We keep getting asked for a floor track that carries an industrial robot between stations, with a wide platform so its fixtures travel with it. We build to order, about 40 a year, each for one customer with a different robot. I need 2,300 mm of travel at 1 m/s, up to speed in about a second, with 1,000 kg on board including the robot. The robot comes on the customer's own steel adapter plate, at least 30 mm thick. It can tip its base with 10 kN m in work and 20 kN m at an emergency stop, though 4 is more usual. Count on 1,000 km a year for ten years, and returning to a spot within 0.2 mm.

The platform should be at least 1.2 m long and reach 0.9 m either side of the track's middle, with light fixtures up to 50 kg along each outer edge. Keep the robot's seat under 600 mm from the floor, and everything that moves inside 5 m by 2.4 m. Floors are indoor concrete, out by 10 mm either way, with M16 anchors. We have 400 V three-phase and 3 kW for the axis. The robot's controller rides along and needs 400 V at 25 A, a field bus and air. If the controls fail at full speed, the ends must stop it safely. No oil on the floor, please.

Aim for 1,000 kg for the whole track, and let the moving part be lashed down for the lorry. It's a mid-priced product, so cost matters, but not ahead of stiffness. We're a steel fabrication shop: our longest milling travel is 1,250 mm, though we can grind a full-length frame.

# The design

## What the robot does to the track

I take x along the bed, y across it from the centreline, and heights from the floor.

- **Moving mass:** about 490 kg of carriage and platform plus 1,000 kg of load. At 1 m/s² that is 1,490 N. With an allowance for rotor and drag I design for 1,950 N.
- **Tipping on the seat:** two seat strips 905 mm apart turn 20 kN m into 22.1 kN. With the payload's centre midway between the strips, at y = 162, one strip sees 27.0 kN down or 17.2 kN up.
- **Tipping on the rails:** 20 kN m over 720 mm is 27.8 kN. The payload at y = 162 adds 7.1 kN to the far rail and the carriage 2.4, so that rail sees about 37 kN down.

That moment can also lift one side of the bed, so it is anchored. The pull on the M16 anchors has still to be worked out for the buyer's concrete.

## Choosing the layout

| Choice | Taken | Set aside, and why |
|---|---|---|
| Drive | Rack and pinion | A 40 mm ball screw over 2.6 m is safe to about 1,150 rpm, 80% of its whirling speed, even with both ends fixed; a 40 mm lead needs 1,500. A belt's stretch varies along the stroke |
| Platform | Welded tube lattice | A 20 mm plate of 1,450 x 2,130 weighs 485 kg, as much as the whole moving part |
| Rail protection | Fixed covers, carriage running beneath | Bellows need folded length at both ends of the bed |

The carriage plate's top is at 359 mm and the covers' at 395. Six risers, 85 high, pass between the covers and hold the platform's saddles 52 mm above them. The robot's seat comes out at 528 mm.

## A straight bed from a short mill

Two 150 x 100 x 5 tubes stand on seven feet a side at 600 pitch. With 37 kN midway between feet, taken as a simple span, bending is 5.55 kN m. On 96 cm³ that gives 58 MPa, against 235 for S235.

Rails and rack need long, true seats. Pads are welded along each beam in lengths of 800 and 1,200 mm, so each fits the 1,250 mm milling travel. After welding, stress relief and straightening, 3 mm comes off. The far pad's rail seat, rack seat and rack shoulder are then ground in one setting.

Each foot has two M20 jack studs outside the cover. They raise the bed 12 mm or lower it 27.

## Driving 1.5 tonnes

The pinion has 20 teeth of module 3 and moves 200 mm a turn, so 1 m/s is 300 rpm. A 10:1 planetary reducer matches a 3,000 rpm, 3 kW servo motor.

- **Thrust:** 9.55 N m x 10 x 0.93 / 31.8 mm = 2,790 N rated, against 1,950 needed. Peak is 8,360 N.
- **Reducer:** peak output is 266 N m, against its 400 N m.
- **Guides:** two size 35 rails with four flanged blocks each, rated 49.5 kN a block.
- **Mesh:** the reducer stands on a slide plate in a shallow groove. A push screw sets the backlash before the plate is clamped.

The last two blocks on each rail stand either side of the right risers, which are under the middle of the robot's seat. The second blocks line up with the middle risers. The robot's load therefore enters the 15 mm carriage plate close to its supports.

## Carrying the far seat strip

The strips lie at y = -290 and 615. Keeping the near one close in leaves 500 mm beside it for a fixture plate, but the far one overhangs its risers.

Two 60 x 60 x 8 rungs carry that overhang. The load's centre is nearer one of them, which takes 77%: 27.0 kN x 0.77 x 330 mm = 6.9 kN m. The bare tube (22.7 cm³) would see 302 MPa, against 355 for S355. The saddle plate welded beneath acts as a bottom flange and brings this to about 210.

The outer frame carries mostly light fixtures and the terminal box, so its walls are 3 mm. Its side tubes also take a share of the robot's load, and are S355.

## When the controls fail

Braking at peak thrust from full speed takes 860 J / 8,360 N = 103 mm. The limit switches open just past the stroke's end, and the buffers are met 33 mm past it, so the switches can't stop the carriage alone.

Two hydraulic buffers at each end, with 50 mm of stroke, must take 745 J from the moving mass, about 115 from the rotor, and 420 from a motor still pushing: 1,280 J. A pair of size M36 takes 1,300 J, and just 40 kg above my estimate would use up the difference. The buffers are therefore M45, which take 2,400 J a pair, in stop blocks 60 mm wide.

## Cables and oil

A 160 x 50 drag chain lies in the open channel with ten lanes. Two are spare, for a robot's own cables. The cables bend at about 121 mm, or 7.6 diameters for the thickest (16 mm), against a rating of 7.5. Supply, bus and air end at outlets on a terminal box under the far overhang.

A pump feeds the eight blocks and a felt gear that oils the rack. Each of five trays below the rack holds 1.5 l, more than the pump's 1.2 l tank.

The trays miss most of the blocks' oil, so strips welded to the bed make gutters for it. Along each beam's outer edge a strip stands 12 mm high, 1 mm below the finished seats, so the grinding wheel passes over it. Its gutter holds about 0.35 l; half of what four blocks get from a full tank, at equal shares, is 0.27. On the inner side, the near rail's oil runs down to a dammed edge of the deck. The far rail's stays between rail and rack, in a gutter whose ends are the end plates, sealed to the pads and to the rack, end bar and stops on them. There 0.27 l stands about 0.5 mm above the rack's shoulder, and the plates 14 mm. What seeps through the racks' joints drops into the trays or a dammed corner beyond them. All gutters, the one between rail and rack too, are wiped out when the tank is filled.

## Materials and making

At 40 a year no mould or press tool pays, so the shapes suit saw, laser, press brake and mill.

| Pieces | Material | Process | What it asks of the shape |
|---|---|---|---|
| Beams, ties, feet, pads, gutter strips | S235 | Sawn or cut, welded | 3 mm of stock on seats; strips on the beams lower than the finished seats |
| Carriage plate | S355 | Plasma cut, drilled | Small raised pads, so only they are ground |
| Middle and inner rungs, seat and saddle tubes, inner strips, saddles | S355 | Sawn or laser cut, welded | Vents in closed tubes |
| Outer frame tubes | S235; side tubes S355 | Sawn, welded | Clearance holes where a top plate's thread lies over a tube |
| Risers | Aluminium 6061-T6 | Milled | Foot and head faced to one height |
| Covers, trays, trough, box | DC01, 1.5 and 2 mm | Laser cut, folded | Constant sections |
| Drive base, slide plate | S235 | Milled | Pilot bore and guided edges cut in one setting |

Rails, blocks, rack, pinion, reducer, motor, chain, buffers, pump and switches are bought.

## Assembly and service

1. Level the bed, then fit rails and rack.
2. Fit blocks, trays, trough, chain and switches.
3. Lower the carriage on, fit the stops, and close the 5 mm between them and the far rail's ends with sealant.
4. Lower the gear unit in clear of the rack, push it into mesh, then add the motor.
5. Fit covers and end plates, these with sealant on the ends of the pads and of the rack, end bar and stops on them, then the platform and its box.

The motor stands beyond the platform's end, so it comes off upwards with the platform in place. Trays lift out after two knurled nuts each.

## Check against the brief

| Target | Verdict |
|---|---|
| 2,300 mm, 1 m/s, 1 m/s², 1,000 kg, 3 kW | Met: 1,950 N of 2,790 |
| 20 kN m tipping | To be tested; the sum above covers tipping across the track only, with the payload midway between the strips; tipping along it, and the carriage plate and riser screws both ways, must be worked out before release |
| 10,000 km | To be tested at 4 kN m, where I estimate 20,000 km; missed at a constant 10, with only about 2,900; a robot that runs over a sixth of its way at 10 needs larger guides, and a carriage and covers with room for them, which are still to be worked out and aren't in the model |
| Return within 0.2 mm | To be tested; reducer play adds to the mesh's 0.08 mm, which leaves 0.12, or 13 arcmin at the pinion, so the reducer's order must state a play below that |
| Platform size | Met: 1,450 long against 1,200, and 1,065 either side against 900 |
| 50 kg on an edge | Met: under 40 MPa with the box and the edge's own weight, all on one outer rung |
| Seat below 600 mm | Met: 540 with the bed fully raised, 570 on a 30 mm adapter plate |
| 5 x 2.4 m | Met: about 4.35 x 2.15, overtravel included |
| Floor out by 10 mm | Met: 12 up, 27 down |
| Robot supply, bus, air | All three provided, with 28 A sockets for the 25 A; the controller's place on the platform isn't in the model yet, and needs its size and weight from the buyer; the 16 mm cable's life is to be tested, at 7.6 diameters against 7.5 |
| Safe end stop | To be tested; the buffers have 1,120 J to spare |
| No oil on the floor | To be tested; trays lie under the rack, and gutters take the blocks' oil |
| Lashing | Met: four lugs, about 90 MPa of 235 if one takes the moving part's whole weight |
| 1,000 kg in all | Missed: about 1,150 by estimate; losing 150 kg would cost stiffness, so can the buyer accept it? |
| Stiffness | Not shown; the seat's give at 10 kN m is still to be calculated |
| Mid price | Not costed |

Weak spots that stay open:

- No more mass can go on the carriage than the buffers are sized for.
- A robot that reverses the full 10 kN m every cycle needs its own fatigue check, and heavier rungs: their stress would swing by about 170 MPa, and such welds stand 80 at best over two million cycles. At 4 kN m the swing is about 70, and that life needs a sum too.
- The box hangs 40 mm above the floor, less if the bed is lowered, so the floor beside the track must stay clear. It could crush a foot, so a fence must enclose all that moves, with a gate switch that stops both track and robot.
- The chain's loop stands about 150 mm past the left end plate at the end of the stroke, and 190 with the buffers fully pressed, so the fence must leave it room.

design.py (build123d, millimetres) builds the pieces and their assembly, and ends with product, the parts list, where each made piece names the folder of its shop programs. Its other words: bodies: what moves as one, the first standing still; joins: how the copies of a body hold; joints: a tree, each at 0 in the pose drawn; stops: copies that meet at the end of a range; loops: pins that close a linkage; couples: gears, screws, belts and cables; followers: pushed along until they touch; cables: drawn only; order: each copy with the way it comes from, and how far; show: about six seconds of the product at work; stands: false if it is held, hung or bolted down; mounted: what a wall, door or bench holds; carries: the load of its use; yearly: how many are made in a year; spec: the ratings, loads, sizes and flows of such a product; drives: what moves each axis; tools: tool points with their payload. Part 1 of 4:

FILE: design.py
"""Floor track for an industrial robot: one rack-and-pinion axis that carries a wide lattice platform."""
import math

from build123d import *


# ---- Threads and fasteners
PITCH = {4: 0.7, 5: 0.8, 6: 1, 8: 1.25, 10: 1.5, 12: 1.75, 20: 2.5, 45: 1.5}
FINE_PITCH = 1.5
CORE = {4: 3.3, 5: 4.2, 6: 5, 8: 6.8, 10: 8.5, 12: 10.2, 20: 17.5, 45: 43.5}
CLEAR = {4: 4.5, 5: 5.5, 6: 6.6, 8: 9, 10: 11, 12: 13.5, 16: 18, 20: 22}
SINK = {6: (11, 6.5), 8: (15, 9)}  # counterbore: across, deep
CAP_HEAD = {4: (7, 3), 5: (8.5, 4), 6: (10, 5), 8: (13, 6), 10: (16, 8), 12: (18, 10)}  # ISO 4762: head, key
BUTTON_HEAD = {4: (7.6, 2.2, 2.5), 5: (9.5, 2.75, 3), 6: (10.5, 3.3, 4)}  # ISO 7380: head, height, key
NUT = {6: (10, 5.2), 8: (13, 6.8), 20: (30, 18)}  # ISO 4032: flats, height
THIN_NUT = {12: (15, 4), 16: (19, 4), 20: (24, 4), 25: (30, 4), 45: (50, 8)}  # on fine threads
HEX_HEAD = {8: (13, 5.3), 12: (18, 7.5)}  # ISO 4017: flats, height
LOCK_NUT = {5: (8, 4.7, 6.2), 6: (10, 5.2, 7)}  # ISO 7040: flats, height of the hexagon, height
RIVET_HOLE, RIVET_BODY, RIVET_HEAD, RIVET_PROUD, RIVET_L, RIVET_NECK, RIVET_THREAD_L = 9, 8.9, 13, 1.5, 14, 7.2, 6.5  # rivet nut M6 with a flat head, as sold
DOWEL_D, DOWEL_L = 10, 20
PRESSED = {8: 7.98, 10: 9.98, 16: 15.98}  # reamed seats that grip an m6 dowel
SLIP_SEAT, SLIP_DEEP, SLIP_WAY = 10.03, 13, 4  # of two dowels, one enters a round seat and the other a slot
VENT_D = 7
THIN, SHEET, PLATE = 1.5, 2, 10
CORNER_RELIEF = 3 * THIN
BRACKET_T, BRACKET_R = 6, 8

# ---- Bed
BED_L, BED_W = 4000, 850
BEAM_W, BEAM_H, BEAM_WALL = 100, 150, 5  # wall
BEAM_Y, BEAM_Z = 370, 130
BEAM_L = BED_L - 2 * PLATE
BEAM_MID, BEAM_TOP = BEAM_Z + BEAM_H / 2, BEAM_Z + BEAM_H
WALL_Y = BEAM_Y + BEAM_W / 2
CHANNEL_W = 2 * BEAM_Y - BEAM_W
TIE_W, TIE_H, TIE_WALL, TIE_TOP = 100, 50, 5, 200  # one tie at each pair of feet
END_TIE_W = 25
DECK_L, DECK_TOP = BED_L / 2 - END_TIE_W, TIE_TOP + SHEET
STUD_D, STUD_L, TRAY_STUD_L, CLIP_STUD = 6, 18, 30, (5, 12)  # self-clinching, heads flush
SEAT_STOCK = 3  # comes off every seat of bed, carriage and platform, once each is welded, stress relieved and straightened to within 2
PAD_BAR, PAD_OUT, RAIL_PAD_W, RACK_PAD_W = 16, 400, 60, 140
PAD_T, RAIL_SEAT_Y = PAD_BAR - SEAT_STOCK, 331
RELIEF_W, RELIEF_DEEP = 2.8, 0.8  # at the foot of a ground shoulder
PAD_ENDS = (-BED_L / 2, -800, 0, 800, BED_L / 2)
PAD_SPANS = list(zip(PAD_ENDS, PAD_ENDS[1:]))
SEAT_Z = BEAM_TOP + PAD_T
# Strips that dam the guide blocks' oil: length, reach, height. Those on the beams stay below the finished seats, so that mill and wheel pass over them
BEAM_GUTTER, DECK_GUTTER, END_GUTTER = (BEAM_L, 10, PAD_T - 1), (2 * DECK_L, 64, 18), (575, 90, 18)

# ---- Feet
FOOT_PITCH = 600
FOOT_XS = [k * FOOT_PITCH for k in range(-3, 4)]
FOOT_Y, FOOT_D = 425, 130
FLOOR_L, FLOOR_T, FLOOR_R = 240, 20, 10
ANCHOR_X = 95  # holes for M16 anchors
FOOT_SEAT_L, FOOT_SEAT_T, FOOT_SEAT_Z = 140, 15, 65
FOOT_SEAT_TOP = FOOT_SEAT_Z + FOOT_SEAT_T
JACK_X, JACK_Y, JACK_L = 25, 32, 110  # M20 studs: the bed goes 12 up and 27 down
WEB_W, WEB_H, WEB_Y = 100, BEAM_Z - FOOT_SEAT_TOP, 405
FOOT_GUSSET = [(-54, 0), (64, 0), (64, 45), (14, 110), (0, 110), (0, WEB_H), (-54, WEB_H)]

# ---- Covers and end plates
COVER_PITCH, COVER_GAP = 800, 2
COVER_XS = [k * COVER_PITCH for k in range(-2, 3)]
COVER_TOP, COVER_W, COVER_SKIRT, COVER_LIP, COVER_R = 395, 88, 200, 20, 3
COVER_SCREW_XS, COVER_SCREW_Z = (-380, 0, 380), 222
EAR_W = 120
DAM_Y, DAM_TOP = 245, SEAT_Z + 17  # the far pads are a gutter between rail and rack, and the end plates close its ends
CAP_SCREW_ZS = (165, 240)
SILL_SCREW_Y, SILL_SCREW_Z = 180, DECK_TOP - TIE_H / 2

# ---- Guides: size 35 profile rails with flanged blocks
RAIL_L, RAIL_W, RAIL_H, RAIL_WAIST, RAIL_Y = 3840, 34, 29, 25, 360
RAIL_PITCH, RAIL_SINK = 80, (14, 12)
RAIL_XS = [(k + 0.5) * RAIL_PITCH - RAIL_L / 2 for k in range(RAIL_L // RAIL_PITCH)]
DATUM_XS = [(k + 0.5) * 200 for k in range(-10, 10)]  # the reference rail lies against this row of pins
DATUM_Y, DATUM_L, DATUM_PROUD = RAIL_Y - (RAIL_W + DOWEL_D) / 2, 16, 5
BLOCK_H, BLOCK_GAP, BLOCK_W, BLOCK_BODY, BLOCK_FLANGE = 48, 7.5, 100, 68, 18
BLOCK_L, BLOCK_STEEL, BLOCK_CAP_W, BLOCK_PLAY = 112.4, 80, 66, 0.05
BLOCK_HOLES = [(x, y) for x in (-31, 31) for y in (-41, 41)]
BLOCK_PORT = (48, -BLOCK_CAP_W / 2, 38)
BLOCK_XS = (-1665, -1035, -735, -615)  # four blocks a rail: the second in line with the middle risers, the last two astride the right ones

# ---- Stroke and stops
STROKE, OVERTRAVEL = 2300, 33
SPEED, ACCELERATION = 1000, 1000
STOP_L, STOP_W, STOP_H, STOP_TOE, STOP_TOE_H, STOP_ROOT = 75, 60, 90, 29, 18, 2  # under the covers
STOP_X = BED_L / 2 - STOP_L
STOP_SCREWS, STOP_DOWEL, STOP_DOWEL_X, STOP_DOWEL_PROUD = [(16, -13), (16, 13)], (16, 30), 50, 18
STOP_DOWELS = [(e * (STOP_X + STOP_DOWEL_X), BEAM_Y) for e in (1, -1)]
# Full load at full speed is 860 J, and a motor that still pushes adds 420 J; a pair of buffers takes 2400 J, and stops the load at 1.3 g
BUFFER_D, BUFFER_L, BUFFER_IN, BUFFER_STROKE, BUFFER_ROD, BUFFER_BUTTON = 45, 140, 28, 50, 12, (26, 12)  # hydraulic, M45 x 1.5
BUFFER_X = STOP_X + STOP_TOE + BUFFER_IN - BUFFER_L - BUFFER_STROKE
RUN_OUT = OVERTRAVEL + BUFFER_STROKE
STRIKER_W, STRIKER_H, STRIKER_T, STRIKER_SCREW_Y = 70, 35, 12, 25  # bears on the carriage plate's edge

# ---- Carriage, drawn at the left end of its stroke
LAND_T, BLOCK_PAD, RISER_PAD, SHOULDER_W = 3, (90, 108), (46, 194), 8  # welded-on pads seat blocks, risers and drive
DATUM_RIDGE = (BLOCK_W / 2, BLOCK_W / 2 + SHOULDER_W)
CARRIAGE_Z, CARRIAGE_T, CARRIAGE_W = SEAT_Z + BLOCK_H + LAND_T, 15, 830
CARRIAGE_TOP = CARRIAGE_Z + CARRIAGE_T
CARRIAGE_SEAT, BUFFER_Z = CARRIAGE_TOP + LAND_T, CARRIAGE_Z + CARRIAGE_T / 2
CARRIAGE_X0 = STRIKER_T + OVERTRAVEL - BUFFER_X
CARRIAGE_X1 = -CARRIAGE_X0 - STROKE
CARRIAGE_X = (CARRIAGE_X0 + CARRIAGE_X1) / 2
NOSE_X, NOSE_W, WAIST_W = -1912, 650, 610
NOTCH_X, NOTCH_L = -1610, 415  # between the first and second blocks; under the load's seat the plate keeps its full width
RISER_T, RISER_L, RISER_H, RISER_Y = 40, 190, 85, 205
RISER_FOOT_YS, RISER_HEAD_YS = (-55, 65), (-78, -6)
RISER_FOOT_DOWELS, RISER_HEAD_DOWELS = (-25, 35), (-54, -30)  # round seat, slot

# ---- Rack and pinion: module 3, helical, 200 mm a turn
MODULE, RACK_PITCH, PRESSURE_ANGLE, BACKLASH = 3, 10, 20, 0.08
HELIX = math.degrees(math.acos(math.pi * MODULE / RACK_PITCH))
LEAN = math.tan(math.radians(HELIX))
FLANK = math.tan(math.radians(PRESSURE_ANGLE)) / math.cos(math.radians(HELIX))
RACK_H, RACK_BACK, RACK_Y = 29, 26, 254  # RACK_Y is the pitch line
RACK_L, RACK_X0 = 700, -BED_L // 2  # from the left end plate on
RACK_XS = [RACK_X0 + k * RACK_L for k in range(5)]
RACK_HOLE_Y, RACK_HOLE_PITCH, RACK_DOWEL_X, RACK_DOWEL = 17, 100, 300, (8, 40)
RACK_HOLE_XS = [(k + 0.5) * RACK_HOLE_PITCH for k in range(RACK_L // RACK_HOLE_PITCH)]
END_BAR_X, END_BAR = RACK_XS[-1] + RACK_L, 30
END_BAR_L = BED_L / 2 - END_BAR_X
END_BAR_SCREW_XS, END_BAR_HOLE_XS = (80, 240, 400), [40 + k * 80 for k in range(6)]
PINION_TEETH, PINION_FACE, PINION_L, PINION_HUB, PINION_Z = 20, 30, 54, 50, SEAT_Z + 2
PINION_R = PINION_TEETH * RACK_PITCH / (2 * math.pi)
SHAFT_D, KEY_W, KEY_H, KEY_L, KEY_IN_SHAFT, KEY_IN_HUB = 32, 10, 8, 50, 5, 3.3  # DIN 6885 A
SHRINK = 0.03  # N6 on k6
SPACER_BORE, SPACER_D, SPACER_L, RETAINER_D, RETAINER_T = 32.2, 44, 5, 44, 8
LEAD_IN = 0.5

# ---- Drive
DRIVE_X, DRIVE_Y = -1810, RACK_Y - PINION_R
BASE_W, BASE_Y0, BASE_Y1, BASE_T, GUIDE_DEEP = 200, -182, 102, 8, 2
BASE_SCREWS = [(x, y) for x in (-90, 90) for y in (-165, 80)]
BASE_DOWELS = [(-90, -40), (90, -40)]
MESH_WAY, DRIVE_OPENING = 8, 110  # the drive is lowered this far from the rack, then pushed into mesh
SLIDE_W, SLIDE_Y0, SLIDE_Y1, SLIDE_T, SLIDE_PLAY = 160, -105, 98, 16, 0.1
SLIDE_Z = CARRIAGE_SEAT + BASE_T - GUIDE_DEEP
SLIDE_SCREWS, SLOT_WAY = [(x, y) for x in (-62, 62) for y in (-78, 78)], 6
ADJUSTER_L, ADJUSTER_W, ADJUSTER_H, ADJUSTER_Y, ADJUSTER_SCREW_X, PUSH_SCREW_L, PUSH_SCREW_Z = 70, 25, 30, -150, 22, 70, 11
ADJUSTER_SCREWS = [(s * ADJUSTER_SCREW_X, ADJUSTER_Y) for s in (1, -1)]
PILOT_D, PILOT_PLAY = 110, 0.04  # reducer output and motor flange alike
REDUCER_CIRCLE, MOTOR_CIRCLE = 130, 145
RATIO, MOTOR_RATED, MOTOR_PEAK, EFFICIENCY = 10, 9.55, 28.6, 0.93
THRUST_RATED, THRUST_PEAK = [round(torque * RATIO * EFFICIENCY * 1000 / PINION_R, -1) for torque in (MOTOR_RATED, MOTOR_PEAK)]
REDUCER_Z, REDUCER_H, REDUCER_W, REDUCER_NOSE = SLIDE_Z + SLIDE_T, 200, 115, (95, 25)
RING_Z0, RING_Z1 = 110, 135
SHAFT_END, SHAFT_SHOULDER, KEY_Z = -88, -30, -60.5
SUN_D, PLANET_D, PLANET_PIN, PLANET_Z, PLANET_W = 10.5, 42, 14, 96, 26  # pitch circles
RING_D = SUN_D + 2 * PLANET_D
CARRIER_D, CARRIER_Z0, CARRIER_Z1, PLANET_PLAY = 86, 76, 128, 0.2
REDUCER_ROOM = [(62, -25, -18), (80, -18, 3), (72, 3, 52), (80, 52, 70), (RING_D, 70, 130), (55, 130, 132), (62, 132, 148), (80, 148, 194),
                (PILOT_D, 194, REDUCER_H)]
BIG_BEARING, SMALL_BEARING, OUTPUT_SEAL, LIP_GRIP = (40, 80, 18), (30, 62, 16), (40, 62, 7), 0.6  # 6208, 6206, lip seal
OUTPUT_BEARING_ZS, INPUT_BEARING_Z = (REDUCER_ROOM[1][2] - BIG_BEARING[2], REDUCER_ROOM[3][1]), REDUCER_ROOM[6][1]
BIG_SHOULDER, SMALL_SHOULDER, SHAFT_PLAY, CIRCLIP = 48, 36, 0.06, (37.5, 48, 1.75)  # DIN 471
CIRCLIP_Z = OUTPUT_BEARING_ZS[0] - SHAFT_PLAY - CIRCLIP[2]
HUB_D, HUB_Z0, HUB_Z1, HUB_SCREW = 58, 150, 192, (19, -8, 178)
MOTOR_Z, MOTOR_FLANGE, MOTOR_FLANGE_T, MOTOR_W, MOTOR_H = REDUCER_Z + REDUCER_H, 130, 14, 120, 235
MOTOR_SHAFT, MOTOR_SHAFT_L = 24, 45
MOTOR_SEATS, STATOR_ROOM, BRAKE_ROOM = [(62, 0, 16), (62, 170, 186)], (104, 16, 170), (100, 190, 229)
MOTOR_ROOM = [(31, -5, -1), (55, -1, BRAKE_ROOM[1]), *MOTOR_SEATS, STATOR_ROOM, BRAKE_ROOM, (20, BRAKE_ROOM[2], MOTOR_H)]
STATOR, MAGNET_D, BRAKE, ENCODER = (66, 104, 140), 64, (30.4, 100, 36), (10.2, 58, 28)
ENCODER_CAP_D, ENCODER_CAP_H = 100, 45
POWER_PORT, FEEDBACK_PORT = (18, -72, 180), (-18, -62, 256)

# ---- Lubrication
FELT_X, FELT_TEETH, FELT_W, FELT_BORE, FELT_Z = -1670, 18, 24, 20, SEAT_Z + 5
FELT_R = FELT_TEETH * RACK_PITCH / (2 * math.pi)
FELT_Y, FELT_OPENING = RACK_Y - FELT_R, 74
AXLE_HEAD, AXLE_HEAD_T, AXLE_JOURNAL, AXLE_JOURNAL_L, AXLE_D, AXLE_L, AXLE_THREAD = 30, 3, 19.9, 24.5, 16, 72, 10  # lifts out under the platform
OIL_BORE, OIL_DEEP, OIL_THREAD, OIL_THREAD_L, OIL_HOLE, OIL_HOLE_Z = 9, 62, 10, 8, 3, 14  # M10 x 1 port
SLEEVE_BORE, SLEEVE_D, SLEEVE_L = 16.2, 28, CARRIAGE_TOP - FELT_Z - AXLE_JOURNAL_L
HOLDER_W, HOLDER_L, HOLDER_T, HOLDER_SCREW_Y = 70, 140, 5, 52
GUARD_X, GUARD_L, GUARD_W, GUARD_H, GUARD_FLANGE, GUARD_GAP = -1750, 246, 89, 69, 22, 2  # round pinion and felt gear
GUARD_Y = RACK_Y - MODULE - GUARD_GAP - GUARD_W
GUARD_SCREWS = [(s * (GUARD_L / 2 + 13), y) for s in (1, -1) for y in (18, 76)]
SHIELD_W, SHIELD_T, SHIELD_SCREWS = 40, 16, [(-105, 12), (105, 12)]
SHIELD_Y = RACK_Y - MODULE + SHIELD_W / 2
PUMP_X, PUMP_Y, PUMP_Z = -1825, -290, 430
TANK, PUMP_HEAD, PUMP_HEAD_X = (130, 110, 130), (88, 72, 112), -8
PUMP_SCREW_X, PUMP_SCREW_ZS, PUMP_FOOT, PUMP_FOOT_Y = 45, (20, 112), 55, 38
PUMP_SOCKET, PUMP_OUTLET = (-28, 8, 195), (20, 12, 170)
MANIFOLD_X, MANIFOLD_Y = -1188, -105  # on the carriage, under a window of the platform
MANIFOLD, MANIFOLD_SCREW_X = (130, 30, 20), 32
PORT_XS, PORT_Y, FITTING_L, PORT_REACH = (-48, -16, 16, 48), 7, 12, 20
LINE_STAND, LINE_CLIP_SCREW, LINE_CLIP_FOOT = 10, 12, 3
OIL_Z, OIL_BEND, OIL_LANES = CARRIAGE_Z - LINE_STAND, 16, (105, 130, 105, 80, -210, -215, -200, -185)
FEED_HOLE, FELT_FEED_HOLE, FEED_D = (PUMP_X + PUMP_OUTLET[0], -215), (-1605, 57), 9
OIL_CLIPS = [(FEED_HOLE[0], -160, 90), (-1700, MANIFOLD_Y - PORT_Y, 180), (-1480, MANIFOLD_Y - PORT_Y, 180), (-1540, MANIFOLD_Y + PORT_Y, 0),
             *[(x, OIL_LANES[0], 0) for x in (-1560, -1280, -1090, -740)], *[(x, OIL_LANES[3], 0) for x in (-1060, -610)],
             *[(x, OIL_LANES[4], 0) for x in (-1670, -1480)], (-830, OIL_LANES[6], 180), (-720, OIL_LANES[7], 0)]  # x, y, heading

# ---- Trays, trough and drag chain
TRAY_PITCH, TRAY_W, TRAY_H, TRAY_Y, TRAY_STUD_X = 660, 145, 18, 198, 305
TRAY_L, COLLAR_D = TRAY_PITCH - COVER_GAP - 2 * THIN, 14
TRAY_XS = [-1575 + k * TRAY_PITCH for k in range(5)]
CHAIN_Y, CHAIN_W, CHAIN_H, LINK_PITCH, LINK_TURN = -120, 160, 50, 65, 30  # bend radius 125
LINK_T, LINK_PIN, LINK_PLAY, LID_T, OUTER_LID, INNER_LID = 5, 16, 0.2, 4, 62, 49
TROUGH_L, TROUGH_W, TROUGH_H = 1930, 210, 100
TROUGH_FLOOR = DECK_TOP + SHEET
TROUGH_SCREW_X, TROUGH_SCREW_Y = 30, 92
TROUGH_SCREWS = [(x + TROUGH_SCREW_X, s * TROUGH_SCREW_Y) for x in FOOT_XS if x >= 0 for s in (1, -1)]
GUIDE_X, GUIDE_L, GUIDE_FOOT, GUIDE_PLAY = -1000, 1860, 50, 3  # two angles guide the chain, which lies on the deck
GUIDE_Y, GUIDE_STUD_XS, GUIDE_STUD_Y = CHAIN_W / 2 + GUIDE_PLAY, (-870, -290, 290, 870), 36
CHAIN_Z, CHAIN_END_L, CHAIN_END_SCREW = DECK_TOP + CHAIN_H / 2, 80, 65
LOWER_LINKS, RESTING_LINKS, LOOP_HINGES = 30, 11, 180 // LINK_TURN
HEADINGS = [180] * LOWER_LINKS + [180 - (k + 1) * LINK_TURN for k in range(LOOP_HINGES)]
PINS = [(-TROUGH_SCREW_X - CHAIN_END_SCREW + sum(LINK_PITCH * math.cos(math.radians(h)) for h in HEADINGS[:k]),
         CHAIN_Z + sum(LINK_PITCH * math.sin(math.radians(h)) for h in HEADINGS[:k])) for k in range(len(HEADINGS) + 1)]
TOW_X, TOW_Z = PINS[-1]
TOW_WEB_X, TOW_H, TOW_SHELF, TOW_FOOT = -1888, TOW_Z - CHAIN_H / 2 - CARRIAGE_TOP, 62, 50
TOW_SCREWS = [(36, y) for y in (-75, 0, 75)]
# The robot's supply, field bus and air run beside the track's own leads; two spare lanes take a robot's own motor and signal cables
CABLE_D = {"pump": 6, "platform": 8, "bus": 8, "air": 8, "spare signal": 12, "spare motor": 16, "robot": 16, "power": 12, "earth": 6, "feedback": 8,
           "limit": 5, "sensor": 4, "oil": 4}  # those in the chain are chain cables, rated for a radius of 7.5 diameters
LANES = ("pump", "platform", "bus", "air", "spare signal", "spare motor", "robot", "power", "earth", "feedback")  # from the near side
LANE_PLAY, DIVIDER_T = 2, 2
LANE_PITCHES = [CABLE_D[lane] + LANE_PLAY + DIVIDER_T for lane in LANES]
LANE_EDGES = [sum(LANE_PITCHES[:k]) - sum(LANE_PITCHES) / 2 for k in range(len(LANES) + 1)]
LANE, DIVIDER_YS = {lane: (a + b) / 2 for lane, a, b in zip(LANES, LANE_EDGES, LANE_EDGES[1:])}, LANE_EDGES[1:-1]
SPARE_Y = (LANE["spare signal"] + LANE["spare motor"]) / 2
DUCT_X0, DUCT_X1, DUCT_FLANGES, DUCT_R = 10, 1850, 200, 2
GROMMETS, GROMMET_HOLE = [(120, 61), (1110, 67)], 8
SPARE_ENTRY, SPARE_HOLE = (1000, SPARE_Y), 40  # up through deck and trough
PANEL_T, PANEL_H, PANEL_FOOT, PANEL_STUDS = 3, 52, 36, [(24, -82), (24, 82)]
POWER_SOCKET, SIGNAL_SOCKET, AIR_UNION = (20, 26, 23), (12, 16, 12), (16, 19, 14)  # M23, M12 and air: panel thread, flange, coupling
SOCKET_BACK, PANEL_PLAY = 15, 0.2
PANEL_PORTS = {"pump": (-66, 19, SIGNAL_SOCKET), "platform": (-66, 39, SIGNAL_SOCKET), "bus": (-44, 25, SIGNAL_SOCKET),
               "air": (-19, 25, AIR_UNION), "robot": (9, 25, POWER_SOCKET), "power": (41, 25, POWER_SOCKET),
               "feedback": (66, 19, SIGNAL_SOCKET), "limit": (66, 39, SIGNAL_SOCKET)}  # y, z, size; the plugs' coupling rings clear each other
CODING = {"power": (8, 0), "robot": (6, 90), "feedback": (8, 0), "platform": (5, 0), "limit": (5, 180), "bus": (4, 90), "pump": (4, 270)}  # contacts, key
EARTH_STUDS, DUCT_STUD = [(1750, y) for y in (LANE["earth"], SPARE_Y)], (1690, SPARE_Y)
SITE_EARTH, EARTH_SCREW = (1900, 20), (-1775, CHAIN_Y + LANE["earth"])
BOND_SCREW, SADDLE_BOND_X = (-1630, 0), 60  # from carriage to platform
EARTH_LUG_T, EARTH_LUG_MOUTH, LOCK_WASHER_T = 1, (24, 0, 4.2), 0.7

# ---- Limit switches
FLAG_X, FLAG_W, FLAG_FLAT, FLAG_DROP, FLAG_RAMP, FLAG_L, FLAG_SCREW_X = -1360, 20, 90, 22, 30, 216, 97
SWITCH_LEAD = FLAG_FLAT / 2 + 13  # the flat keeps a switch open to the end of the buffers' stroke
SWITCH_XS = (FLAG_X - SWITCH_LEAD, FLAG_X + STROKE + SWITCH_LEAD)
SWITCH, SWITCH_Z, SWITCH_SCREW_X, SWITCH_SCREW_Z, ROLLER_D, ROLLER_Z = (40, 16, 42), 256, 12.5, 30, 12, 64
SWITCH_WALL_Y = CHAIN_Y + TROUGH_W / 2 - SHEET
SWITCH_Y = SWITCH_WALL_Y - SWITCH[1] / 2
SWITCH_BRACKET_W, SWITCH_BRACKET_FOOT, SWITCH_STUD_X = 64, 30, 20
SWITCH_STUDS = [(SWITCH_XS[0] + s * SWITCH_STUD_X, CHAIN_Y + GUIDE_Y + GUIDE_STUD_Y) for s in (1, -1)]
LEAD_Z, LEAD_CLIP_XS = SWITCH_Z + SWITCH_SCREW_Z, [-100 - k * 370 for k in range(4)]

# ---- Platform; x is measured from its middle
PLATFORM_X, PLATFORM_L, PLATFORM_W = -965, 1450, 2130
SADDLE_W, SADDLE_L, SADDLE_T, SADDLE_Z = 200, 940, 9, CARRIAGE_SEAT + RISER_H  # undersides milled in one plane after welding
SADDLES, SADDLE_BOLT_X = [(-485, 1), (-30, -1)], 40  # middle, and the side on which the bolts lie
RIGHT_SADDLE_X = 435
TAB_L, TAB_W, TAB_ROOT = 70, 200, 40  # two tabs of the right saddle lie on the right risers, under the middle of the robot's seat
RISER_XS = [*[PLATFORM_X + x + way * SADDLE_BOLT_X for x, way in SADDLES], sum(BLOCK_XS[2:]) / 2]
SADDLE_HOLES = [(x, s * y) for x in (36, 76) for y in (410, 448) for s in (1, -1)]
RIB, RIB_T, RIB_XS = 50, 6, (-485, -112, 435)
LUG_L, LUG_W, LUG_Y, LUG_HOLE = 36, 60, 415, 14
TUBE, TUBE_WALL, SEAT_WALL = 60, 3, 6  # walls
HEAVY_WALL, HEAVY_CORNER = 8, 12  # hot-finished tube, EN 10210, for the rungs that bear the far strip and the tube that they cross
FRAME_Z = SADDLE_Z + SADDLE_T
FRAME_MID, FRAME_TOP = FRAME_Z + TUBE / 2, FRAME_Z + TUBE
STRIP_T, INNER_STRIP_T = 8, 12
PLATFORM_TOP, LOAD_SEAT_Z = FRAME_TOP + STRIP_T, FRAME_TOP + INNER_STRIP_T
INSIDE_X, INSIDE_Y = PLATFORM_L / 2 - TUBE, PLATFORM_W / 2 - TUBE
INNER_Y, OUTER_Y, STUB_Y = 255, 605, 775
SEAT_TUBE_YS = (-INNER_Y, OUTER_Y)
CROSS_XS = (0, 365)
MIDDLE_RUNG = (TUBE / 2 - INNER_Y, INNER_Y - TUBE / 2)
INNER_RUNG = (INNER_Y + TUBE / 2, OUTER_Y - TUBE / 2)
OUTER_RUNG = (OUTER_Y + TUBE / 2, INSIDE_Y)
LONG_STUB, SHORT_STUB = (-INSIDE_X, CROSS_XS[0] - TUBE / 2), (CROSS_XS[1] + TUBE / 2, INSIDE_X)
RUNG_PORT_D, RUNG_PORT_Y = 20, 140
# Each thread of the top plates lies clear of the tubes or over a clearance hole in a tube's flat, or runs on through a seat tube's wall
EDGE_STRIP_W, SIDE_STRIP_W, INNER_STRIP_W, INNER_STRIP_YS = 200, 100, 150, (-290, 615)
EDGE_STRIP_Y, SIDE_STRIP_X = (PLATFORM_W - EDGE_STRIP_W) / 2, (PLATFORM_L - SIDE_STRIP_W) / 2
EDGE_ROW, EDGE_ROW_END = [(k * 70, 55) for k in range(-9, 10)], (695, 55)
CORNER_XS, CORNER_YS = (-560, -500, 630, 690), (-65, -35, -5)
EDGE_STRIP_HOLES = (EDGE_ROW + [(s * EDGE_ROW_END[0], EDGE_ROW_END[1]) for s in (1, -1)] + [(-470 + k * 178, -58) for k in range(7)]
                    + [(x, y) for x in CORNER_XS for y in CORNER_YS] + [(-590, -50), (-590, -20), (-CORNER_XS[-1], CORNER_YS[1])])
SIDE_STRIP_HOLES = [(5, k * 235) for k in range(-3, 4)]
INNER_STRIP_XS, INNER_STRIP_DOWELS = (-45, 45, 517, 607), [(120, -55), (440, -55)]
INNER_STRIP_HOLES = [(x, y) for x in INNER_STRIP_XS for y in (-55, -10, 35)]
BOSS_D, BOSS_H = 25, 12  # under each thread of the inner strips that misses the seat tube
SEAT_BOSSES = [(x, strip + y) for strip, tube in zip(INNER_STRIP_YS, SEAT_TUBE_YS) for x, y in INNER_STRIP_HOLES if strip + y != tube]
PAYLOAD, TIPPING = 9810, 20000  # N, and N m about any level axis at the robot's emergency stop; half of that in work
TIPPING_FORCE = round(TIPPING * 1000 / (INNER_STRIP_YS[1] - INNER_STRIP_YS[0]), -2)
FIXTURE_X, FIXTURE_W = 286, 360
FIXTURE_SPAN = (EDGE_STRIP_W - PLATFORM_W / 2, INNER_STRIP_YS[0] - INNER_STRIP_W / 2)
FIXTURE_HOLES = [(x, -202 + k * 85) for x in (-160, 160) for k in range(6)] + [(x, y) for x in (-34, 36) for y in (182, 217)]
FIXTURE_PORT_D = 22
GUIDE_BAR, GUIDE_BAR_X, GUIDE_BAR_SPAN = 20, -90, (-835, -375)
POST_XS, POST_W, POST_T, POST_Z, POST_H = [-530 + k * 400 for k in range(4)], 45, 8, FRAME_Z, 155
EDGE_BAR, EDGE_BAR_L, EDGE_BAR_X, EDGE_BAR_PITCH = 25, 1350, 30, 50
POST_Y, GUIDE_BAR_Z, HANGER_Z = PLATFORM_W / 2 + RIVET_PROUD, FRAME_TOP + RIVET_PROUD, FRAME_Z - RIVET_PROUD
EDGE_BAR_Y, EDGE_BAR_TOP = POST_Y - EDGE_BAR / 2, POST_Z + POST_H
POST_SCREW_ZS = (15, 45, POST_H - EDGE_BAR / 2)
SENSOR_X, SENSOR = -570, (72, 25, 30)
STALK_W, STALK_H, STALK_ROD_L = 14, 52, 97
EYE_X, EYE_D, EYE_L, EYE_Z = -395, 22, 66, EDGE_BAR_TOP + STALK_H

# ---- Terminal box under the far overhang
BOX_X, BOX_L, BOX_Y, BOX_D, BOX_H, BOX_LIP = 172, 1050, 710, 335, 415, 36
BOX_Z, BOX_STUD, DOOR_STUD = HANGER_Z - BOX_H, (100, 320), (-455, 270)
HANGER_YS, HANGER_XS = (740, 900), (-285, 530)
HANGER_HOLE, HANGER_WASHER = 8, (6.4, 18, 1.6)  # play for the welded frame; ISO 7093
BOX_SCREWS = [(x, y) for x in CROSS_XS for y in HANGER_YS] + [(x, STUB_Y) for x in HANGER_XS]
DOOR_EDGE, DOOR_INSET = 3, 18  # door on the far face
JAMB_W, JAMB_H, JAMB_X = 50, BOX_H - 2 * BOX_LIP, BOX_L / 2 - DOOR_INSET
LIP_SCREWS = [(k * JAMB_X / 3, z) for k in range(-3, 4) for z in (DOOR_INSET, BOX_H - DOOR_INSET)]
DOOR_SCREWS = LIP_SCREWS + [(s * JAMB_X, BOX_H / 2) for s in (1, -1)]
STANDOFF_D, STANDOFF_L, DOOR_STANDOFF_L = 7.1, 8, 4
DOOR_Y, GASKET_T, GASKET_W = BOX_D - THIN + DOOR_STANDOFF_L, 4, 30  # the door seats on standoffs, and squeezes the foam to 2.5
BIG_GLAND, MID_GLAND, SMALL_GLAND = (25, 33, 33, 16.2), (16, 22, 25, 8.2), (12, 15, 20, 4.2)  # thread, flats, height, bore
BOX_ENTRIES = {"robot": (205, 380, BIG_GLAND), "air": (170, 310, MID_GLAND), "bus": (130, 310, MID_GLAND), "platform": (110, 380, MID_GLAND),
               "work sensor": (295, 358, SMALL_GLAND), "photo eye": (295, 325, SMALL_GLAND)}  # y, z, size
BOX_OUTLETS = {lane: (*BOX_ENTRIES[lane][:2], PANEL_PORTS[lane][2]) for lane in ("robot", "air", "bus")}
TERMINALS, TERMINAL_Z, TERMINAL_SCREW_X, TERMINAL_PITCH = (160, 40, 44), 250, 90, 10
TERMINAL_XS = {"24 V": -330, "400 V": 250}
TERMINAL_SCREWS = [(x + s * TERMINAL_SCREW_X, TERMINAL_Z) for x in TERMINAL_XS.values() for s in (1, -1)]
CLIP_X, CLIP, CLIP_WAYS = -635, (82, 20, 24), {"robot": -30, "air": -14, "bus": 14, "platform": 26}

UP, DOWN, RIGHT, LEFT, FAR, NEAR = (0, 0, 1), (0, 0, -1), (1, 0, 0), (-1, 0, 0), (0, 1, 0), (0, -1, 0)
SIDES = (1, -1)
ON_FLOOR, HANGING = (Align.CENTER, Align.CENTER, Align.MIN), (Align.CENTER, Align.CENTER, Align.MAX)
FROM_END = (Align.MIN, Align.CENTER, Align.MIN)


# ---- Features that several pieces share
def facing(point, normal=UP):
    return Location(Plane(point, z_dir=normal))


def level(spots, z, dx=0, dy=0):
    return [(x + dx, y + dy, z) for x, y in spots]


def bolt_square(circle):
    half = circle / 2 * math.cos(math.radians(45))
    return [(i * half, j * half) for i in SIDES for j in SIDES]


def middle(span):
    return (span[0] + span[1]) / 2


def holes(d, depth, mouths, normal=UP):
    """Holes into a face that looks along normal."""
    with Locations(*[facing(mouth, normal) for mouth in mouths]):
        Cylinder(d / 2, depth, align=HANGING, mode=Mode.SUBTRACT)


def blind_threads(size, depth, mouths, normal=UP):
    holes(size, depth, mouths, normal)
    holes(CORE[size], depth + 3 * PITCH[size], mouths, normal)


def shoulder(length, ys, z):
    """The stock that stays standing between two values of y on a seat at z, with a relief along its -y wall."""
    with Locations((0, middle(ys), z)):
        Box(length, ys[1] - ys[0], SEAT_STOCK, align=ON_FLOOR)
    with Locations((0, ys[0] - RELIEF_W / 2, z)):
        Box(length, RELIEF_W, RELIEF_DEEP, align=HANGING, mode=Mode.SUBTRACT)


def counterbored(size, depth, mouths, normal=UP):
    holes(CLEAR[size], depth, mouths, normal)
    holes(*SINK[size], mouths, normal)


def steps(rows, mode=Mode.ADD):
    """A stepped shaft or bore along z: rows of diameter, from, to."""
    for d, z0, z1 in rows:
        with Locations((0, 0, z0)):
            Cylinder(d / 2, z1 - z0, align=ON_FLOOR, mode=mode)


def hexagon(flats, z=0):
    with BuildSketch(Plane.XY.offset(z)) as section:
        RegularPolygon(flats / 2, 6, major_radius=False)
    return section.sketch


def cut_square(width, corner, z=0):
    with BuildSketch(Plane.XY.offset(z)) as section:
        Rectangle(width, width)
        chamfer(section.vertices(), corner)
    return section.sketch


def tube_section(plane, width, height, wall, corner=None):
    corner = corner or 2 * wall
    with BuildSketch(plane) as section:
        RectangleRounded(width, height, corner)
        RectangleRounded(width - 2 * wall, height - 2 * wall, corner - wall, mode=Mode.SUBTRACT)
    return section.sketch


def folded_section(plane, line, thickness, radius):
    """Sheet that lies to the left of line, with that inside radius at each corner."""
    face = [Vector(p) for p in line]
    lefts = [Vector(UP).cross(b - a).normalized() for a, b in zip(face, face[1:])]
    mitres = [lefts[0], *[(a + b) / (1 + a.dot(b)) for a, b in zip(lefts, lefts[1:])], lefts[-1]]
    back = [p + m * thickness for p, m in zip(face, mitres)]
    with BuildSketch(plane) as section:
        Polygon(*face, *back[::-1], align=None)
        for k, (a, b) in enumerate(zip(lefts, lefts[1:]), 1):
            inside, outside = (back[k], face[k]) if a.cross(b).Z > 0 else (face[k], back[k])
            fillet(section.vertices().sort_by_distance(inside)[0], radius)
            fillet(section.vertices().sort_by_distance(outside)[0], radius + thickness)
    return section.sketch


def twist(rise, radius):
    return math.degrees(rise * LEAN / radius)


def helical_teeth(count, width, backlash):
    """A right-handed involute wheel on z = 0; at half its width a tooth points along +x."""
    radius = count * RACK_PITCH / (2 * math.pi)
    base, root, tip = radius * math.cos(math.atan(FLANK)), radius - 1.25 * MODULE, radius + MODULE
    radii = [base + (tip - base) * (k / 5) ** 1.5 for k in range(6)]

    def spot(r, tooth, side):
        roll = math.acos(min(base / r, 1))
        half = (RACK_PITCH / 2 - backlash) / (2 * radius) + FLANK - math.atan(FLANK) - math.tan(roll) + roll
        angle = 2 * math.pi * tooth / count + side * half - math.radians(twist(width / 2, radius))
        return r * math.cos(angle), r * math.sin(angle)

    with BuildSketch() as section:
        with BuildLine():
            for tooth in range(count):
                for side in SIDES:
                    Line(spot(root, tooth, side), spot(base, tooth, side))
                    Spline(*[spot(r, tooth, side) for r in radii])
                ThreePointArc(spot(tip, tooth, -1), spot(tip, tooth, 0), spot(tip, tooth, 1))
                ThreePointArc(spot(root, tooth, 1), spot(root, tooth + 0.5, 0), spot(root, tooth + 1, -1))
        make_face()
    return Solid.extrude_linear_with_rotation(section.face(), (0, 0, 0), (0, 0, width), twist(width, radius))


def end_circles(builder):
    rims = builder.edges().filter_by(GeomType.CIRCLE).group_by(Axis.Z)
    return rims[0] + rims[-1]


RACK_SCREWS = [(x0 + x, RACK_Y + RACK_HOLE_Y) for x0 in RACK_XS for x in RACK_HOLE_XS]
RACK_DOWELS = [(x0 + RACK_DOWEL_X, RACK_Y + RACK_HOLE_Y) for x0 in RACK_XS]
END_BAR_SCREWS = [(END_BAR_X + x, RACK_Y + RACK_HOLE_Y) for x in END_BAR_SCREW_XS]
END_SCREWS = [(s * y, z) for s in SIDES for y, z in [*[(BEAM_Y, z) for z in (*CAP_SCREW_ZS, BUFFER_Z)], (SILL_SCREW_Y, SILL_SCREW_Z)]]
BLOCK_SCREWS = [(bx + x, s * RAIL_Y + y) for s in SIDES for bx in BLOCK_XS for x, y in BLOCK_HOLES]
STRIKERS = [(x, s * BEAM_Y, e) for x, e in zip((CARRIAGE_X1, CARRIAGE_X0), SIDES) for s in SIDES]
RISERS = [(x, s) for x in RISER_XS for s in SIDES]
RISER_SCREWS = [(x, s * (RISER_Y + y)) for x, s in RISERS for y in RISER_FOOT_YS]
BRACKET_SCREWS = ([(TOW_WEB_X + x, CHAIN_Y + y) for x, y in TOW_SCREWS] + [(PUMP_X + s * PUMP_SCREW_X, PUMP_Y + PUMP_FOOT_Y) for s in SIDES])
HOLDER_SCREWS = [(FELT_X, FELT_Y + s * HOLDER_SCREW_Y) for s in SIDES]
FLAG_SCREWS = [(FLAG_X + s * FLAG_SCREW_X, SWITCH_Y) for s in SIDES]
TRAY_STUDS = [(x + s * TRAY_STUD_X, TRAY_Y) for x in TRAY_XS for s in SIDES]
GUIDE_STUDS = [(GUIDE_X + x, CHAIN_Y + s * (GUIDE_Y + GUIDE_STUD_Y)) for s in SIDES for x in GUIDE_STUD_XS]
DECK_STUDS = [*GUIDE_STUDS, *SWITCH_STUDS, SITE_EARTH, *[(x, CHAIN_Y + y) for x, y in EARTH_STUDS], *[(DUCT_X1 + x, CHAIN_Y + y) for x, y in PANEL_STUDS]]
MANIFOLD_SCREWS = [(MANIFOLD_X + s * MANIFOLD_SCREW_X, MANIFOLD_Y) for s in SIDES]
MANIFOLD_PORTS = ([(Vector(x, s * (MANIFOLD[1] / 2 + FITTING_L), MANIFOLD[2] / 2), Vector(0, s, 0)) for s in SIDES for x in PORT_XS]
                  + [(Vector(-MANIFOLD[0] / 2 - FITTING_L, s * PORT_Y, MANIFOLD[2] / 2), Vector(LEFT)) for s in SIDES])
OIL_DROPS = [tuple(port + way * PORT_REACH + (MANIFOLD_X, MANIFOLD_Y, 0))[:2] for port, way in MANIFOLD_PORTS]


# ---- Bed weldment
def make_beam():
    with BuildPart() as beam:
        extrude(tube_section(Plane.YZ, BEAM_W, BEAM_H, BEAM_WALL), BEAM_L / 2, both=True)
        holes(5, BEAM_WALL, [(c + x, BEAM_W / 2, COVER_SCREW_Z - BEAM_MID) for c in COVER_XS for x in COVER_SCREW_XS], FAR)
        holes(CLEAR[8], BEAM_WALL, [(x, RAIL_Y - BEAM_Y, BEAM_H / 2) for x in RAIL_XS])  # room for the taps
        holes(CLEAR[10], BEAM_WALL, [(s * (STOP_X + x), y, BEAM_H / 2) for s in SIDES for x, y in STOP_SCREWS])
    return beam.part


def make_beam_cap():
    with BuildPart() as cap:
        with BuildSketch():
            RectangleRounded(BEAM_W, BEAM_H, 2 * BEAM_WALL)
        extrude(amount=PLATE)
        holes(8, PLATE, [(0, z - BEAM_MID, PLATE) for z in CAP_SCREW_ZS])
    return cap.part


def make_cross_tie():
    with BuildPart() as tie:
        extrude(tube_section(Plane.XZ, TIE_W, TIE_H, TIE_WALL), CHANNEL_W / 2, both=True)
        holes(5, TIE_WALL, [(i * TROUGH_SCREW_X, CHAIN_Y + j * TROUGH_SCREW_Y, TIE_H / 2) for i in SIDES for j in SIDES])
        holes(VENT_D, TIE_WALL, [(0, 0, -TIE_H / 2)], DOWN)
    return tie.part


def make_end_tie():
    with BuildPart() as tie:
        Box(END_TIE_W, CHANNEL_W, TIE_H)
        blind_threads(8, 14, [(END_TIE_W / 2, s * SILL_SCREW_Y, 0) for s in SIDES], RIGHT)
    return tie.part


RAIL_PAD_Y, RACK_PAD_Y = PAD_OUT - RAIL_PAD_W / 2, PAD_OUT - RACK_PAD_W / 2
RIDGE = (RACK_Y + RACK_BACK - RACK_PAD_Y, RAIL_SEAT_Y - RACK_PAD_Y)
RAIL_PAD_HOLES = [(8, [(x, RAIL_Y) for x in RAIL_XS]), (PRESSED[STOP_DOWEL[0]], STOP_DOWELS),
                  (10, [(s * (STOP_X + x), BEAM_Y + y) for s in SIDES for x, y in STOP_SCREWS])]
RACK_PAD_HOLES = [*RAIL_PAD_HOLES, (PRESSED[DOWEL_D], [(x, DATUM_Y) for x in DATUM_XS]), (8, RACK_SCREWS + END_BAR_SCREWS),
                  (PRESSED[RACK_DOWEL[0]], RACK_DOWELS)]


def pad_length(span, width, y0, pattern):
    """One length of a pad whose middle lies at y0, with the holes that fall into it."""
    Box(span[1] - span[0], width, PAD_T, align=ON_FLOOR)
    for d, spots in pattern:
        inside = [(x, y) for x, y in spots if span[0] < x < span[1]]
        if inside:
            holes(d, PAD_T, level(inside, PAD_T, -middle(span), -y0))


def make_rail_pad(span=PAD_SPANS[1]):
    with BuildPart() as pad:
        pad_length(span, RAIL_PAD_W, RAIL_PAD_Y, RAIL_PAD_HOLES)
    return pad.part


def make_left_rail_pad():
    return make_rail_pad(PAD_SPANS[-1])


def make_right_rail_pad():
    return make_rail_pad(PAD_SPANS[0])


def make_rack_pad(span=PAD_SPANS[0]):
    """The ridge between the seats of reference rail and rack is the shoulder for the rack's back; all three are ground in one setting."""
    with BuildPart() as pad:
        pad_length(span, RACK_PAD_W, RACK_PAD_Y, RACK_PAD_HOLES)
        shoulder(span[1] - span[0], RIDGE, PAD_T)
    return pad.part


def make_second_rack_pad():
    return make_rack_pad(PAD_SPANS[1])


def make_third_rack_pad():
    return make_rack_pad(PAD_SPANS[2])


def make_fourth_rack_pad():
    return make_rack_pad(PAD_SPANS[3])


def deck_sheet(end, screws):
    with Locations((end * DECK_L / 2, 0, 0)):
        Box(DECK_L, CHANNEL_W, SHEET, align=ON_FLOOR)
    holes(CLEAR[6], SHEET, [(end * x, CHAIN_Y + y, SHEET) for x, y in screws])
    holes(STUD_D, SHEET, [(x, y, SHEET) for x, y in DECK_STUDS + TRAY_STUDS if end * x > 0])


def make_left_deck():
    with BuildPart() as deck:
        deck_sheet(-1, TROUGH_SCREWS[:2])
    return deck.part


def make_right_deck():
    with BuildPart() as deck:
        deck_sheet(1, TROUGH_SCREWS)
        holes(SPARE_HOLE, SHEET, level([SPARE_ENTRY], SHEET, dy=CHAIN_Y))
    return deck.part

def gutter_strip(length, reach, height):
    """Stands on edge, with both ends turned in to the wall or pad that is the gutter's other side."""
    with BuildPart() as strip:
        extrude(folded_section(Plane.XY, channel_line(length, reach), SHEET, SHEET), height)
    return strip.part


def make_beam_gutter():
    return gutter_strip(*BEAM_GUTTER)


def make_deck_gutter():
    return gutter_strip(*DECK_GUTTER)


def make_end_gutter():
    """Goes on where the drip trays end."""
    return gutter_strip(*END_GUTTER)


def make_foot_seat():
    with BuildPart() as seat:
        with BuildSketch():
            RectangleRounded(FOOT_SEAT_L, FOOT_D, FLOOR_R / 2)
        extrude(amount=FOOT_SEAT_T)
        holes(CLEAR[20], FOOT_SEAT_T, [(s * JACK_X, JACK_Y, FOOT_SEAT_T) for s in SIDES])
    return seat.part


def make_foot_gusset():
    with BuildPart() as gusset:
        with BuildSketch():
            Polygon(*FOOT_GUSSET, align=None)
        extrude(amount=PLATE)
    return gusset.part


def make_foot_web():
    with BuildPart() as web:
        Box(WEB_W, PLATE, WEB_H, align=ON_FLOOR)
    return web.part


def make_floor_plate():
    with BuildPart() as plate:
        with BuildSketch():
            RectangleRounded(FLOOR_L, FOOT_D, FLOOR_R)
        extrude(amount=FLOOR_T)
        holes(20, FLOOR_T, [(s * JACK_X, JACK_Y, FLOOR_T) for s in SIDES])
        holes(CLEAR[16], FLOOR_T, [(s * ANCHOR_X, JACK_Y, FLOOR_T) for s in SIDES])
    return plate.part


# ---- Covers, trays and trough
def make_cover():
    """Origin: on the beam's outer wall, level with the cover's top."""
    line = [(SHEET, -COVER_SKIRT), (SHEET, 0), (SHEET - COVER_W, 0), (SHEET - COVER_W, -COVER_LIP)]
    with BuildPart() as cover:
        extrude(folded_section(Plane.YZ, line, SHEET, COVER_R), (COVER_PITCH - COVER_GAP) / 2, both=True)
        holes(CLEAR[5], SHEET, [(x, SHEET, COVER_SCREW_Z - COVER_TOP) for x in COVER_SCREW_XS], FAR)
    return cover.part


def make_end_plate():
    height = COVER_TOP - BEAM_Z
    with BuildPart() as plate:
        with BuildSketch() as outline:
            Rectangle(BED_W, height, align=(Align.CENTER, Align.MIN))
            for width, z in ((2 * DAM_Y, TIE_TOP), (BED_W - 2 * EAR_W, DAM_TOP)):
                with Locations((0, z - BEAM_Z)):
                    Rectangle(width, height, align=(Align.CENTER, Align.MIN), mode=Mode.SUBTRACT)
            fillet(outline.vertices(), PLATE / 2)
        extrude(amount=PLATE)
        holes(CLEAR[8], PLATE, level(END_SCREWS, PLATE, dy=-BEAM_Z))
    return plate.part


def channel_line(width, height):
    return [(-width / 2, height), (-width / 2, 0), (width / 2, 0), (width / 2, height)]


def make_drip_tray():
    """Catches the rack's oil. With its two ends and two collars welded in, it holds 1.5 l and is carried out full."""
    with BuildPart() as tray:
        extrude(folded_section(Plane.YZ, channel_line(TRAY_W, TRAY_H), THIN, THIN), TRAY_L / 2, both=True)
        holes(CLEAR[8], THIN, [(s * TRAY_STUD_X, 0, THIN) for s in SIDES])
    return tray.part


def make_tray_end():
    with BuildPart() as end:
        with BuildSketch() as outline:
            Rectangle(TRAY_W, TRAY_H, align=(Align.CENTER, Align.MIN))
            fillet(outline.vertices().group_by(Axis.Y)[0], 2 * THIN)
        extrude(amount=THIN)
    return end.part


def make_tray_collar():
    """Stands rim high round a stud."""
    return make_ring(CLEAR[8], COLLAR_D, TRAY_H - THIN)


def switch_slots(x, y, floor):
    """For a limit switch at x, in a wall at y that stands on that floor. Its height is set so that the flag presses it by 4."""
    with BuildSketch(Plane.XZ.offset(-y)) as slots:
        with Locations(*[(x + s * SWITCH_SCREW_X, LEAD_Z - floor) for s in SIDES]):
            SlotCenterToCenter(2 * SLOT_WAY, CLEAR[4], rotation=90)
    return slots.sketch


def make_trough():
    """Carries the duct and the right limit switch; the chain never enters it."""
    with BuildPart() as trough:
        extrude(folded_section(Plane.YZ, channel_line(TROUGH_W, TROUGH_H), SHEET, SHEET), TROUGH_L, dir=RIGHT)
        holes(CLEAR[5], SHEET, level(TROUGH_SCREWS, SHEET))
        holes(CLEAR[8], SHEET, level(EARTH_STUDS, SHEET) + level(PANEL_STUDS, SHEET, DUCT_X1))
        holes(SPARE_HOLE, SHEET, level([SPARE_ENTRY], SHEET))
        extrude(switch_slots(SWITCH_XS[1], TROUGH_W / 2, DECK_TOP), SHEET, both=True, mode=Mode.SUBTRACT)
    return trough.part


def make_chain_guide():
    """Its face toward the chain is smooth; the left limit switch and its lead lie behind it. Origin: under the middle of that face."""
    with BuildPart() as guide:
        extrude(folded_section(Plane.YZ, [(0, TROUGH_H), (0, 0), (GUIDE_FOOT, 0)], SHEET, SHEET), GUIDE_L / 2, both=True)
        holes(CLEAR[6], SHEET, [(x, GUIDE_STUD_Y, SHEET) for x in (*GUIDE_STUD_XS, *[x - GUIDE_X for x, _ in SWITCH_STUDS])])
        holes(CLIP_STUD[0], SHEET, [(x - GUIDE_X, 0, LEAD_Z - LINE_CLIP_SCREW - DECK_TOP) for x in LEAD_CLIP_XS], NEAR)
    return guide.part


def make_switch_bracket():
    """Stands on the far guide's foot. Origin: under the face that carries the switch."""
    line = [(0, TROUGH_H - SHEET), (0, 0), (SWITCH_BRACKET_FOOT, 0)]
    with BuildPart() as bracket:
        extrude(folded_section(Plane.YZ, line, SHEET, SHEET), SWITCH_BRACKET_W / 2, both=True)
        holes(CLEAR[6], SHEET, level(SWITCH_STUDS, SHEET, -SWITCH_XS[0], -SWITCH_WALL_Y))
        extrude(switch_slots(0, 0, TROUGH_FLOOR), SHEET, both=True, mode=Mode.SUBTRACT)
    return bracket.part


def make_duct():
    """Guards the cables from the sockets to the chain's fixed end."""
    half, height = CHAIN_W / 2 - THIN, CHAIN_H - THIN
    line = [(-DUCT_FLANGES / 2, 0), (-half, 0), (-half, height), (half, height), (half, 0), (DUCT_FLANGES / 2, 0)]
    with BuildPart() as duct:
        extrude(folded_section(Plane.YZ, line, THIN, DUCT_R), DUCT_X1 - DUCT_X0, dir=RIGHT)
        holes(CLEAR[5], THIN, level(TROUGH_SCREWS, THIN, -DUCT_X0))
        holes(GROMMET_HOLE, THIN, level(GROMMETS, CHAIN_H, -DUCT_X0))
        holes(STUD_D, THIN, level([DUCT_STUD], CHAIN_H, -DUCT_X0))
    return duct.part


def make_socket_panel():
    with BuildPart() as panel:
        extrude(folded_section(Plane.XZ, [(0, PANEL_H), (0, 0), (PANEL_FOOT, 0)], PANEL_T, PANEL_T), TROUGH_SCREW_Y, both=True)
        holes(CLEAR[6], PANEL_T, level(PANEL_STUDS, PANEL_T))
        for y, z, size in PANEL_PORTS.values():
            holes(size[0] + PANEL_PLAY, PANEL_T, [(PANEL_T, y, z)], RIGHT)
    return panel.part


# ---- Guides, rack and stops
def rail_section(play):
    w, n, h = RAIL_W / 2 + play, RAIL_WAIST / 2 + play, RAIL_H
    with BuildSketch(Plane.YZ) as section:
        Polygon((0, 0), (w, 0), (w, h * 0.45), (n, h * 0.58), (n, h * 0.68), (w, h * 0.8), (w, h * 0.95 + play),
                (w - h * 0.05, h + play), (0, h + play), align=None)
        mirror(about=Plane.YZ)
    return section.sketch


def make_rail():
    with BuildPart() as rail:
        extrude(rail_section(0), RAIL_L / 2, both=True)
        with Locations(*[(x, 0, RAIL_H) for x in RAIL_XS]):
            CounterBoreHole(CLEAR[8] / 2, RAIL_SINK[0] / 2, RAIL_SINK[1])
    return rail.part


def make_guide_block():
    with BuildPart() as block:
        with Locations((0, 0, BLOCK_H)):
            Box(BLOCK_STEEL, BLOCK_BODY, BLOCK_H - BLOCK_GAP, align=HANGING)
            Box(BLOCK_STEEL, BLOCK_W, BLOCK_FLANGE, align=HANGING)
        chamfer(block.edges().filter_by(Axis.X).group_by(Axis.Z)[-1], 1)
        with Locations((0, 0, BLOCK_GAP)):  # end caps with their wipers
            Box(BLOCK_L, BLOCK_CAP_W, BLOCK_H - BLOCK_GAP - 2, align=ON_FLOOR)
        extrude(rail_section(BLOCK_PLAY), BLOCK_L / 2, both=True, mode=Mode.SUBTRACT)
        holes(10, BLOCK_FLANGE, level(BLOCK_HOLES, BLOCK_H))
        holes(6, 8, [BLOCK_PORT], NEAR)
    return block.part


def make_rack():
    """Origin: on the pitch line, under the left end. Both ends lie in the middle of a gap."""
    # Each length is clamped to the shoulder, spaced from the last by a toothed gauge, and reamed with the pad for its one dowel
    root, tip = 1.25 * MODULE, -MODULE
    gap = [(s * (RACK_PITCH / 4 - y * FLANK), y) for s, y in ((-1, tip), (-1, root), (1, root), (1, tip))]
    teeth = [(k * RACK_PITCH + x + LEAN * RACK_H / 2, y) for k in range(-1, RACK_L // RACK_PITCH + 2) for x, y in gap]
    with BuildPart() as rack:
        with BuildSketch():
            Polygon(*teeth, (teeth[-1][0], RACK_BACK), (teeth[0][0], RACK_BACK), align=None)
        extrude(amount=RACK_H * math.hypot(1, LEAN), dir=(-LEAN, 0, 1))
        split(bisect_by=Plane.YZ)
        split(bisect_by=Plane.YZ.offset(RACK_L), keep=Keep.BOTTOM)
        counterbored(8, RACK_H, [(x, RACK_HOLE_Y, RACK_H) for x in RACK_HOLE_XS])
        holes(RACK_DOWEL[0], RACK_H, [(RACK_DOWEL_X, RACK_HOLE_Y, RACK_H)])
    return rack.part


def make_rack_end_bar():
    """Goes on in the rack's line up to the end plate. Origin: as the rack's."""
    with BuildPart() as bar:
        with Locations((0, RACK_BACK - END_BAR / 2, 0)):
            Box(END_BAR_L, END_BAR, END_BAR, align=FROM_END)
        counterbored(8, END_BAR, [(x, RACK_HOLE_Y, END_BAR) for x in END_BAR_SCREW_XS])
        holes(CLEAR[10], END_BAR, [(x, RACK_BACK - END_BAR, END_BAR / 2) for x in END_BAR_HOLE_XS], NEAR)
    return bar.part


def make_stop_block():
    """Its dowel takes the buffer's thrust, and the screws in its toe the moment. Origin: under the toe's tip."""
    axis = BUFFER_Z - SEAT_Z
    with BuildPart() as stop:
        with BuildSketch(Plane.XZ) as side:
            Polygon((0, 0), (STOP_L, 0), (STOP_L, STOP_H), (STOP_TOE, STOP_H), (STOP_TOE, STOP_TOE_H), (0, STOP_TOE_H), align=None)
            fillet(side.vertices().sort_by_distance((STOP_TOE, STOP_TOE_H))[0], STOP_ROOT)
        extrude(amount=STOP_W / 2, both=True)
        holes(CLEAR[10], STOP_TOE_H, level(STOP_SCREWS, STOP_TOE_H))
        holes(STOP_DOWEL[0], STOP_DOWEL_PROUD + 2, [(STOP_DOWEL_X, 0, 0)], DOWN)
        blind_threads(BUFFER_D, BUFFER_IN + 3, [(STOP_TOE, 0, axis)], LEFT)
        holes(8, STOP_L - STOP_TOE, [(STOP_L, 0, axis)], RIGHT)
    return stop.part
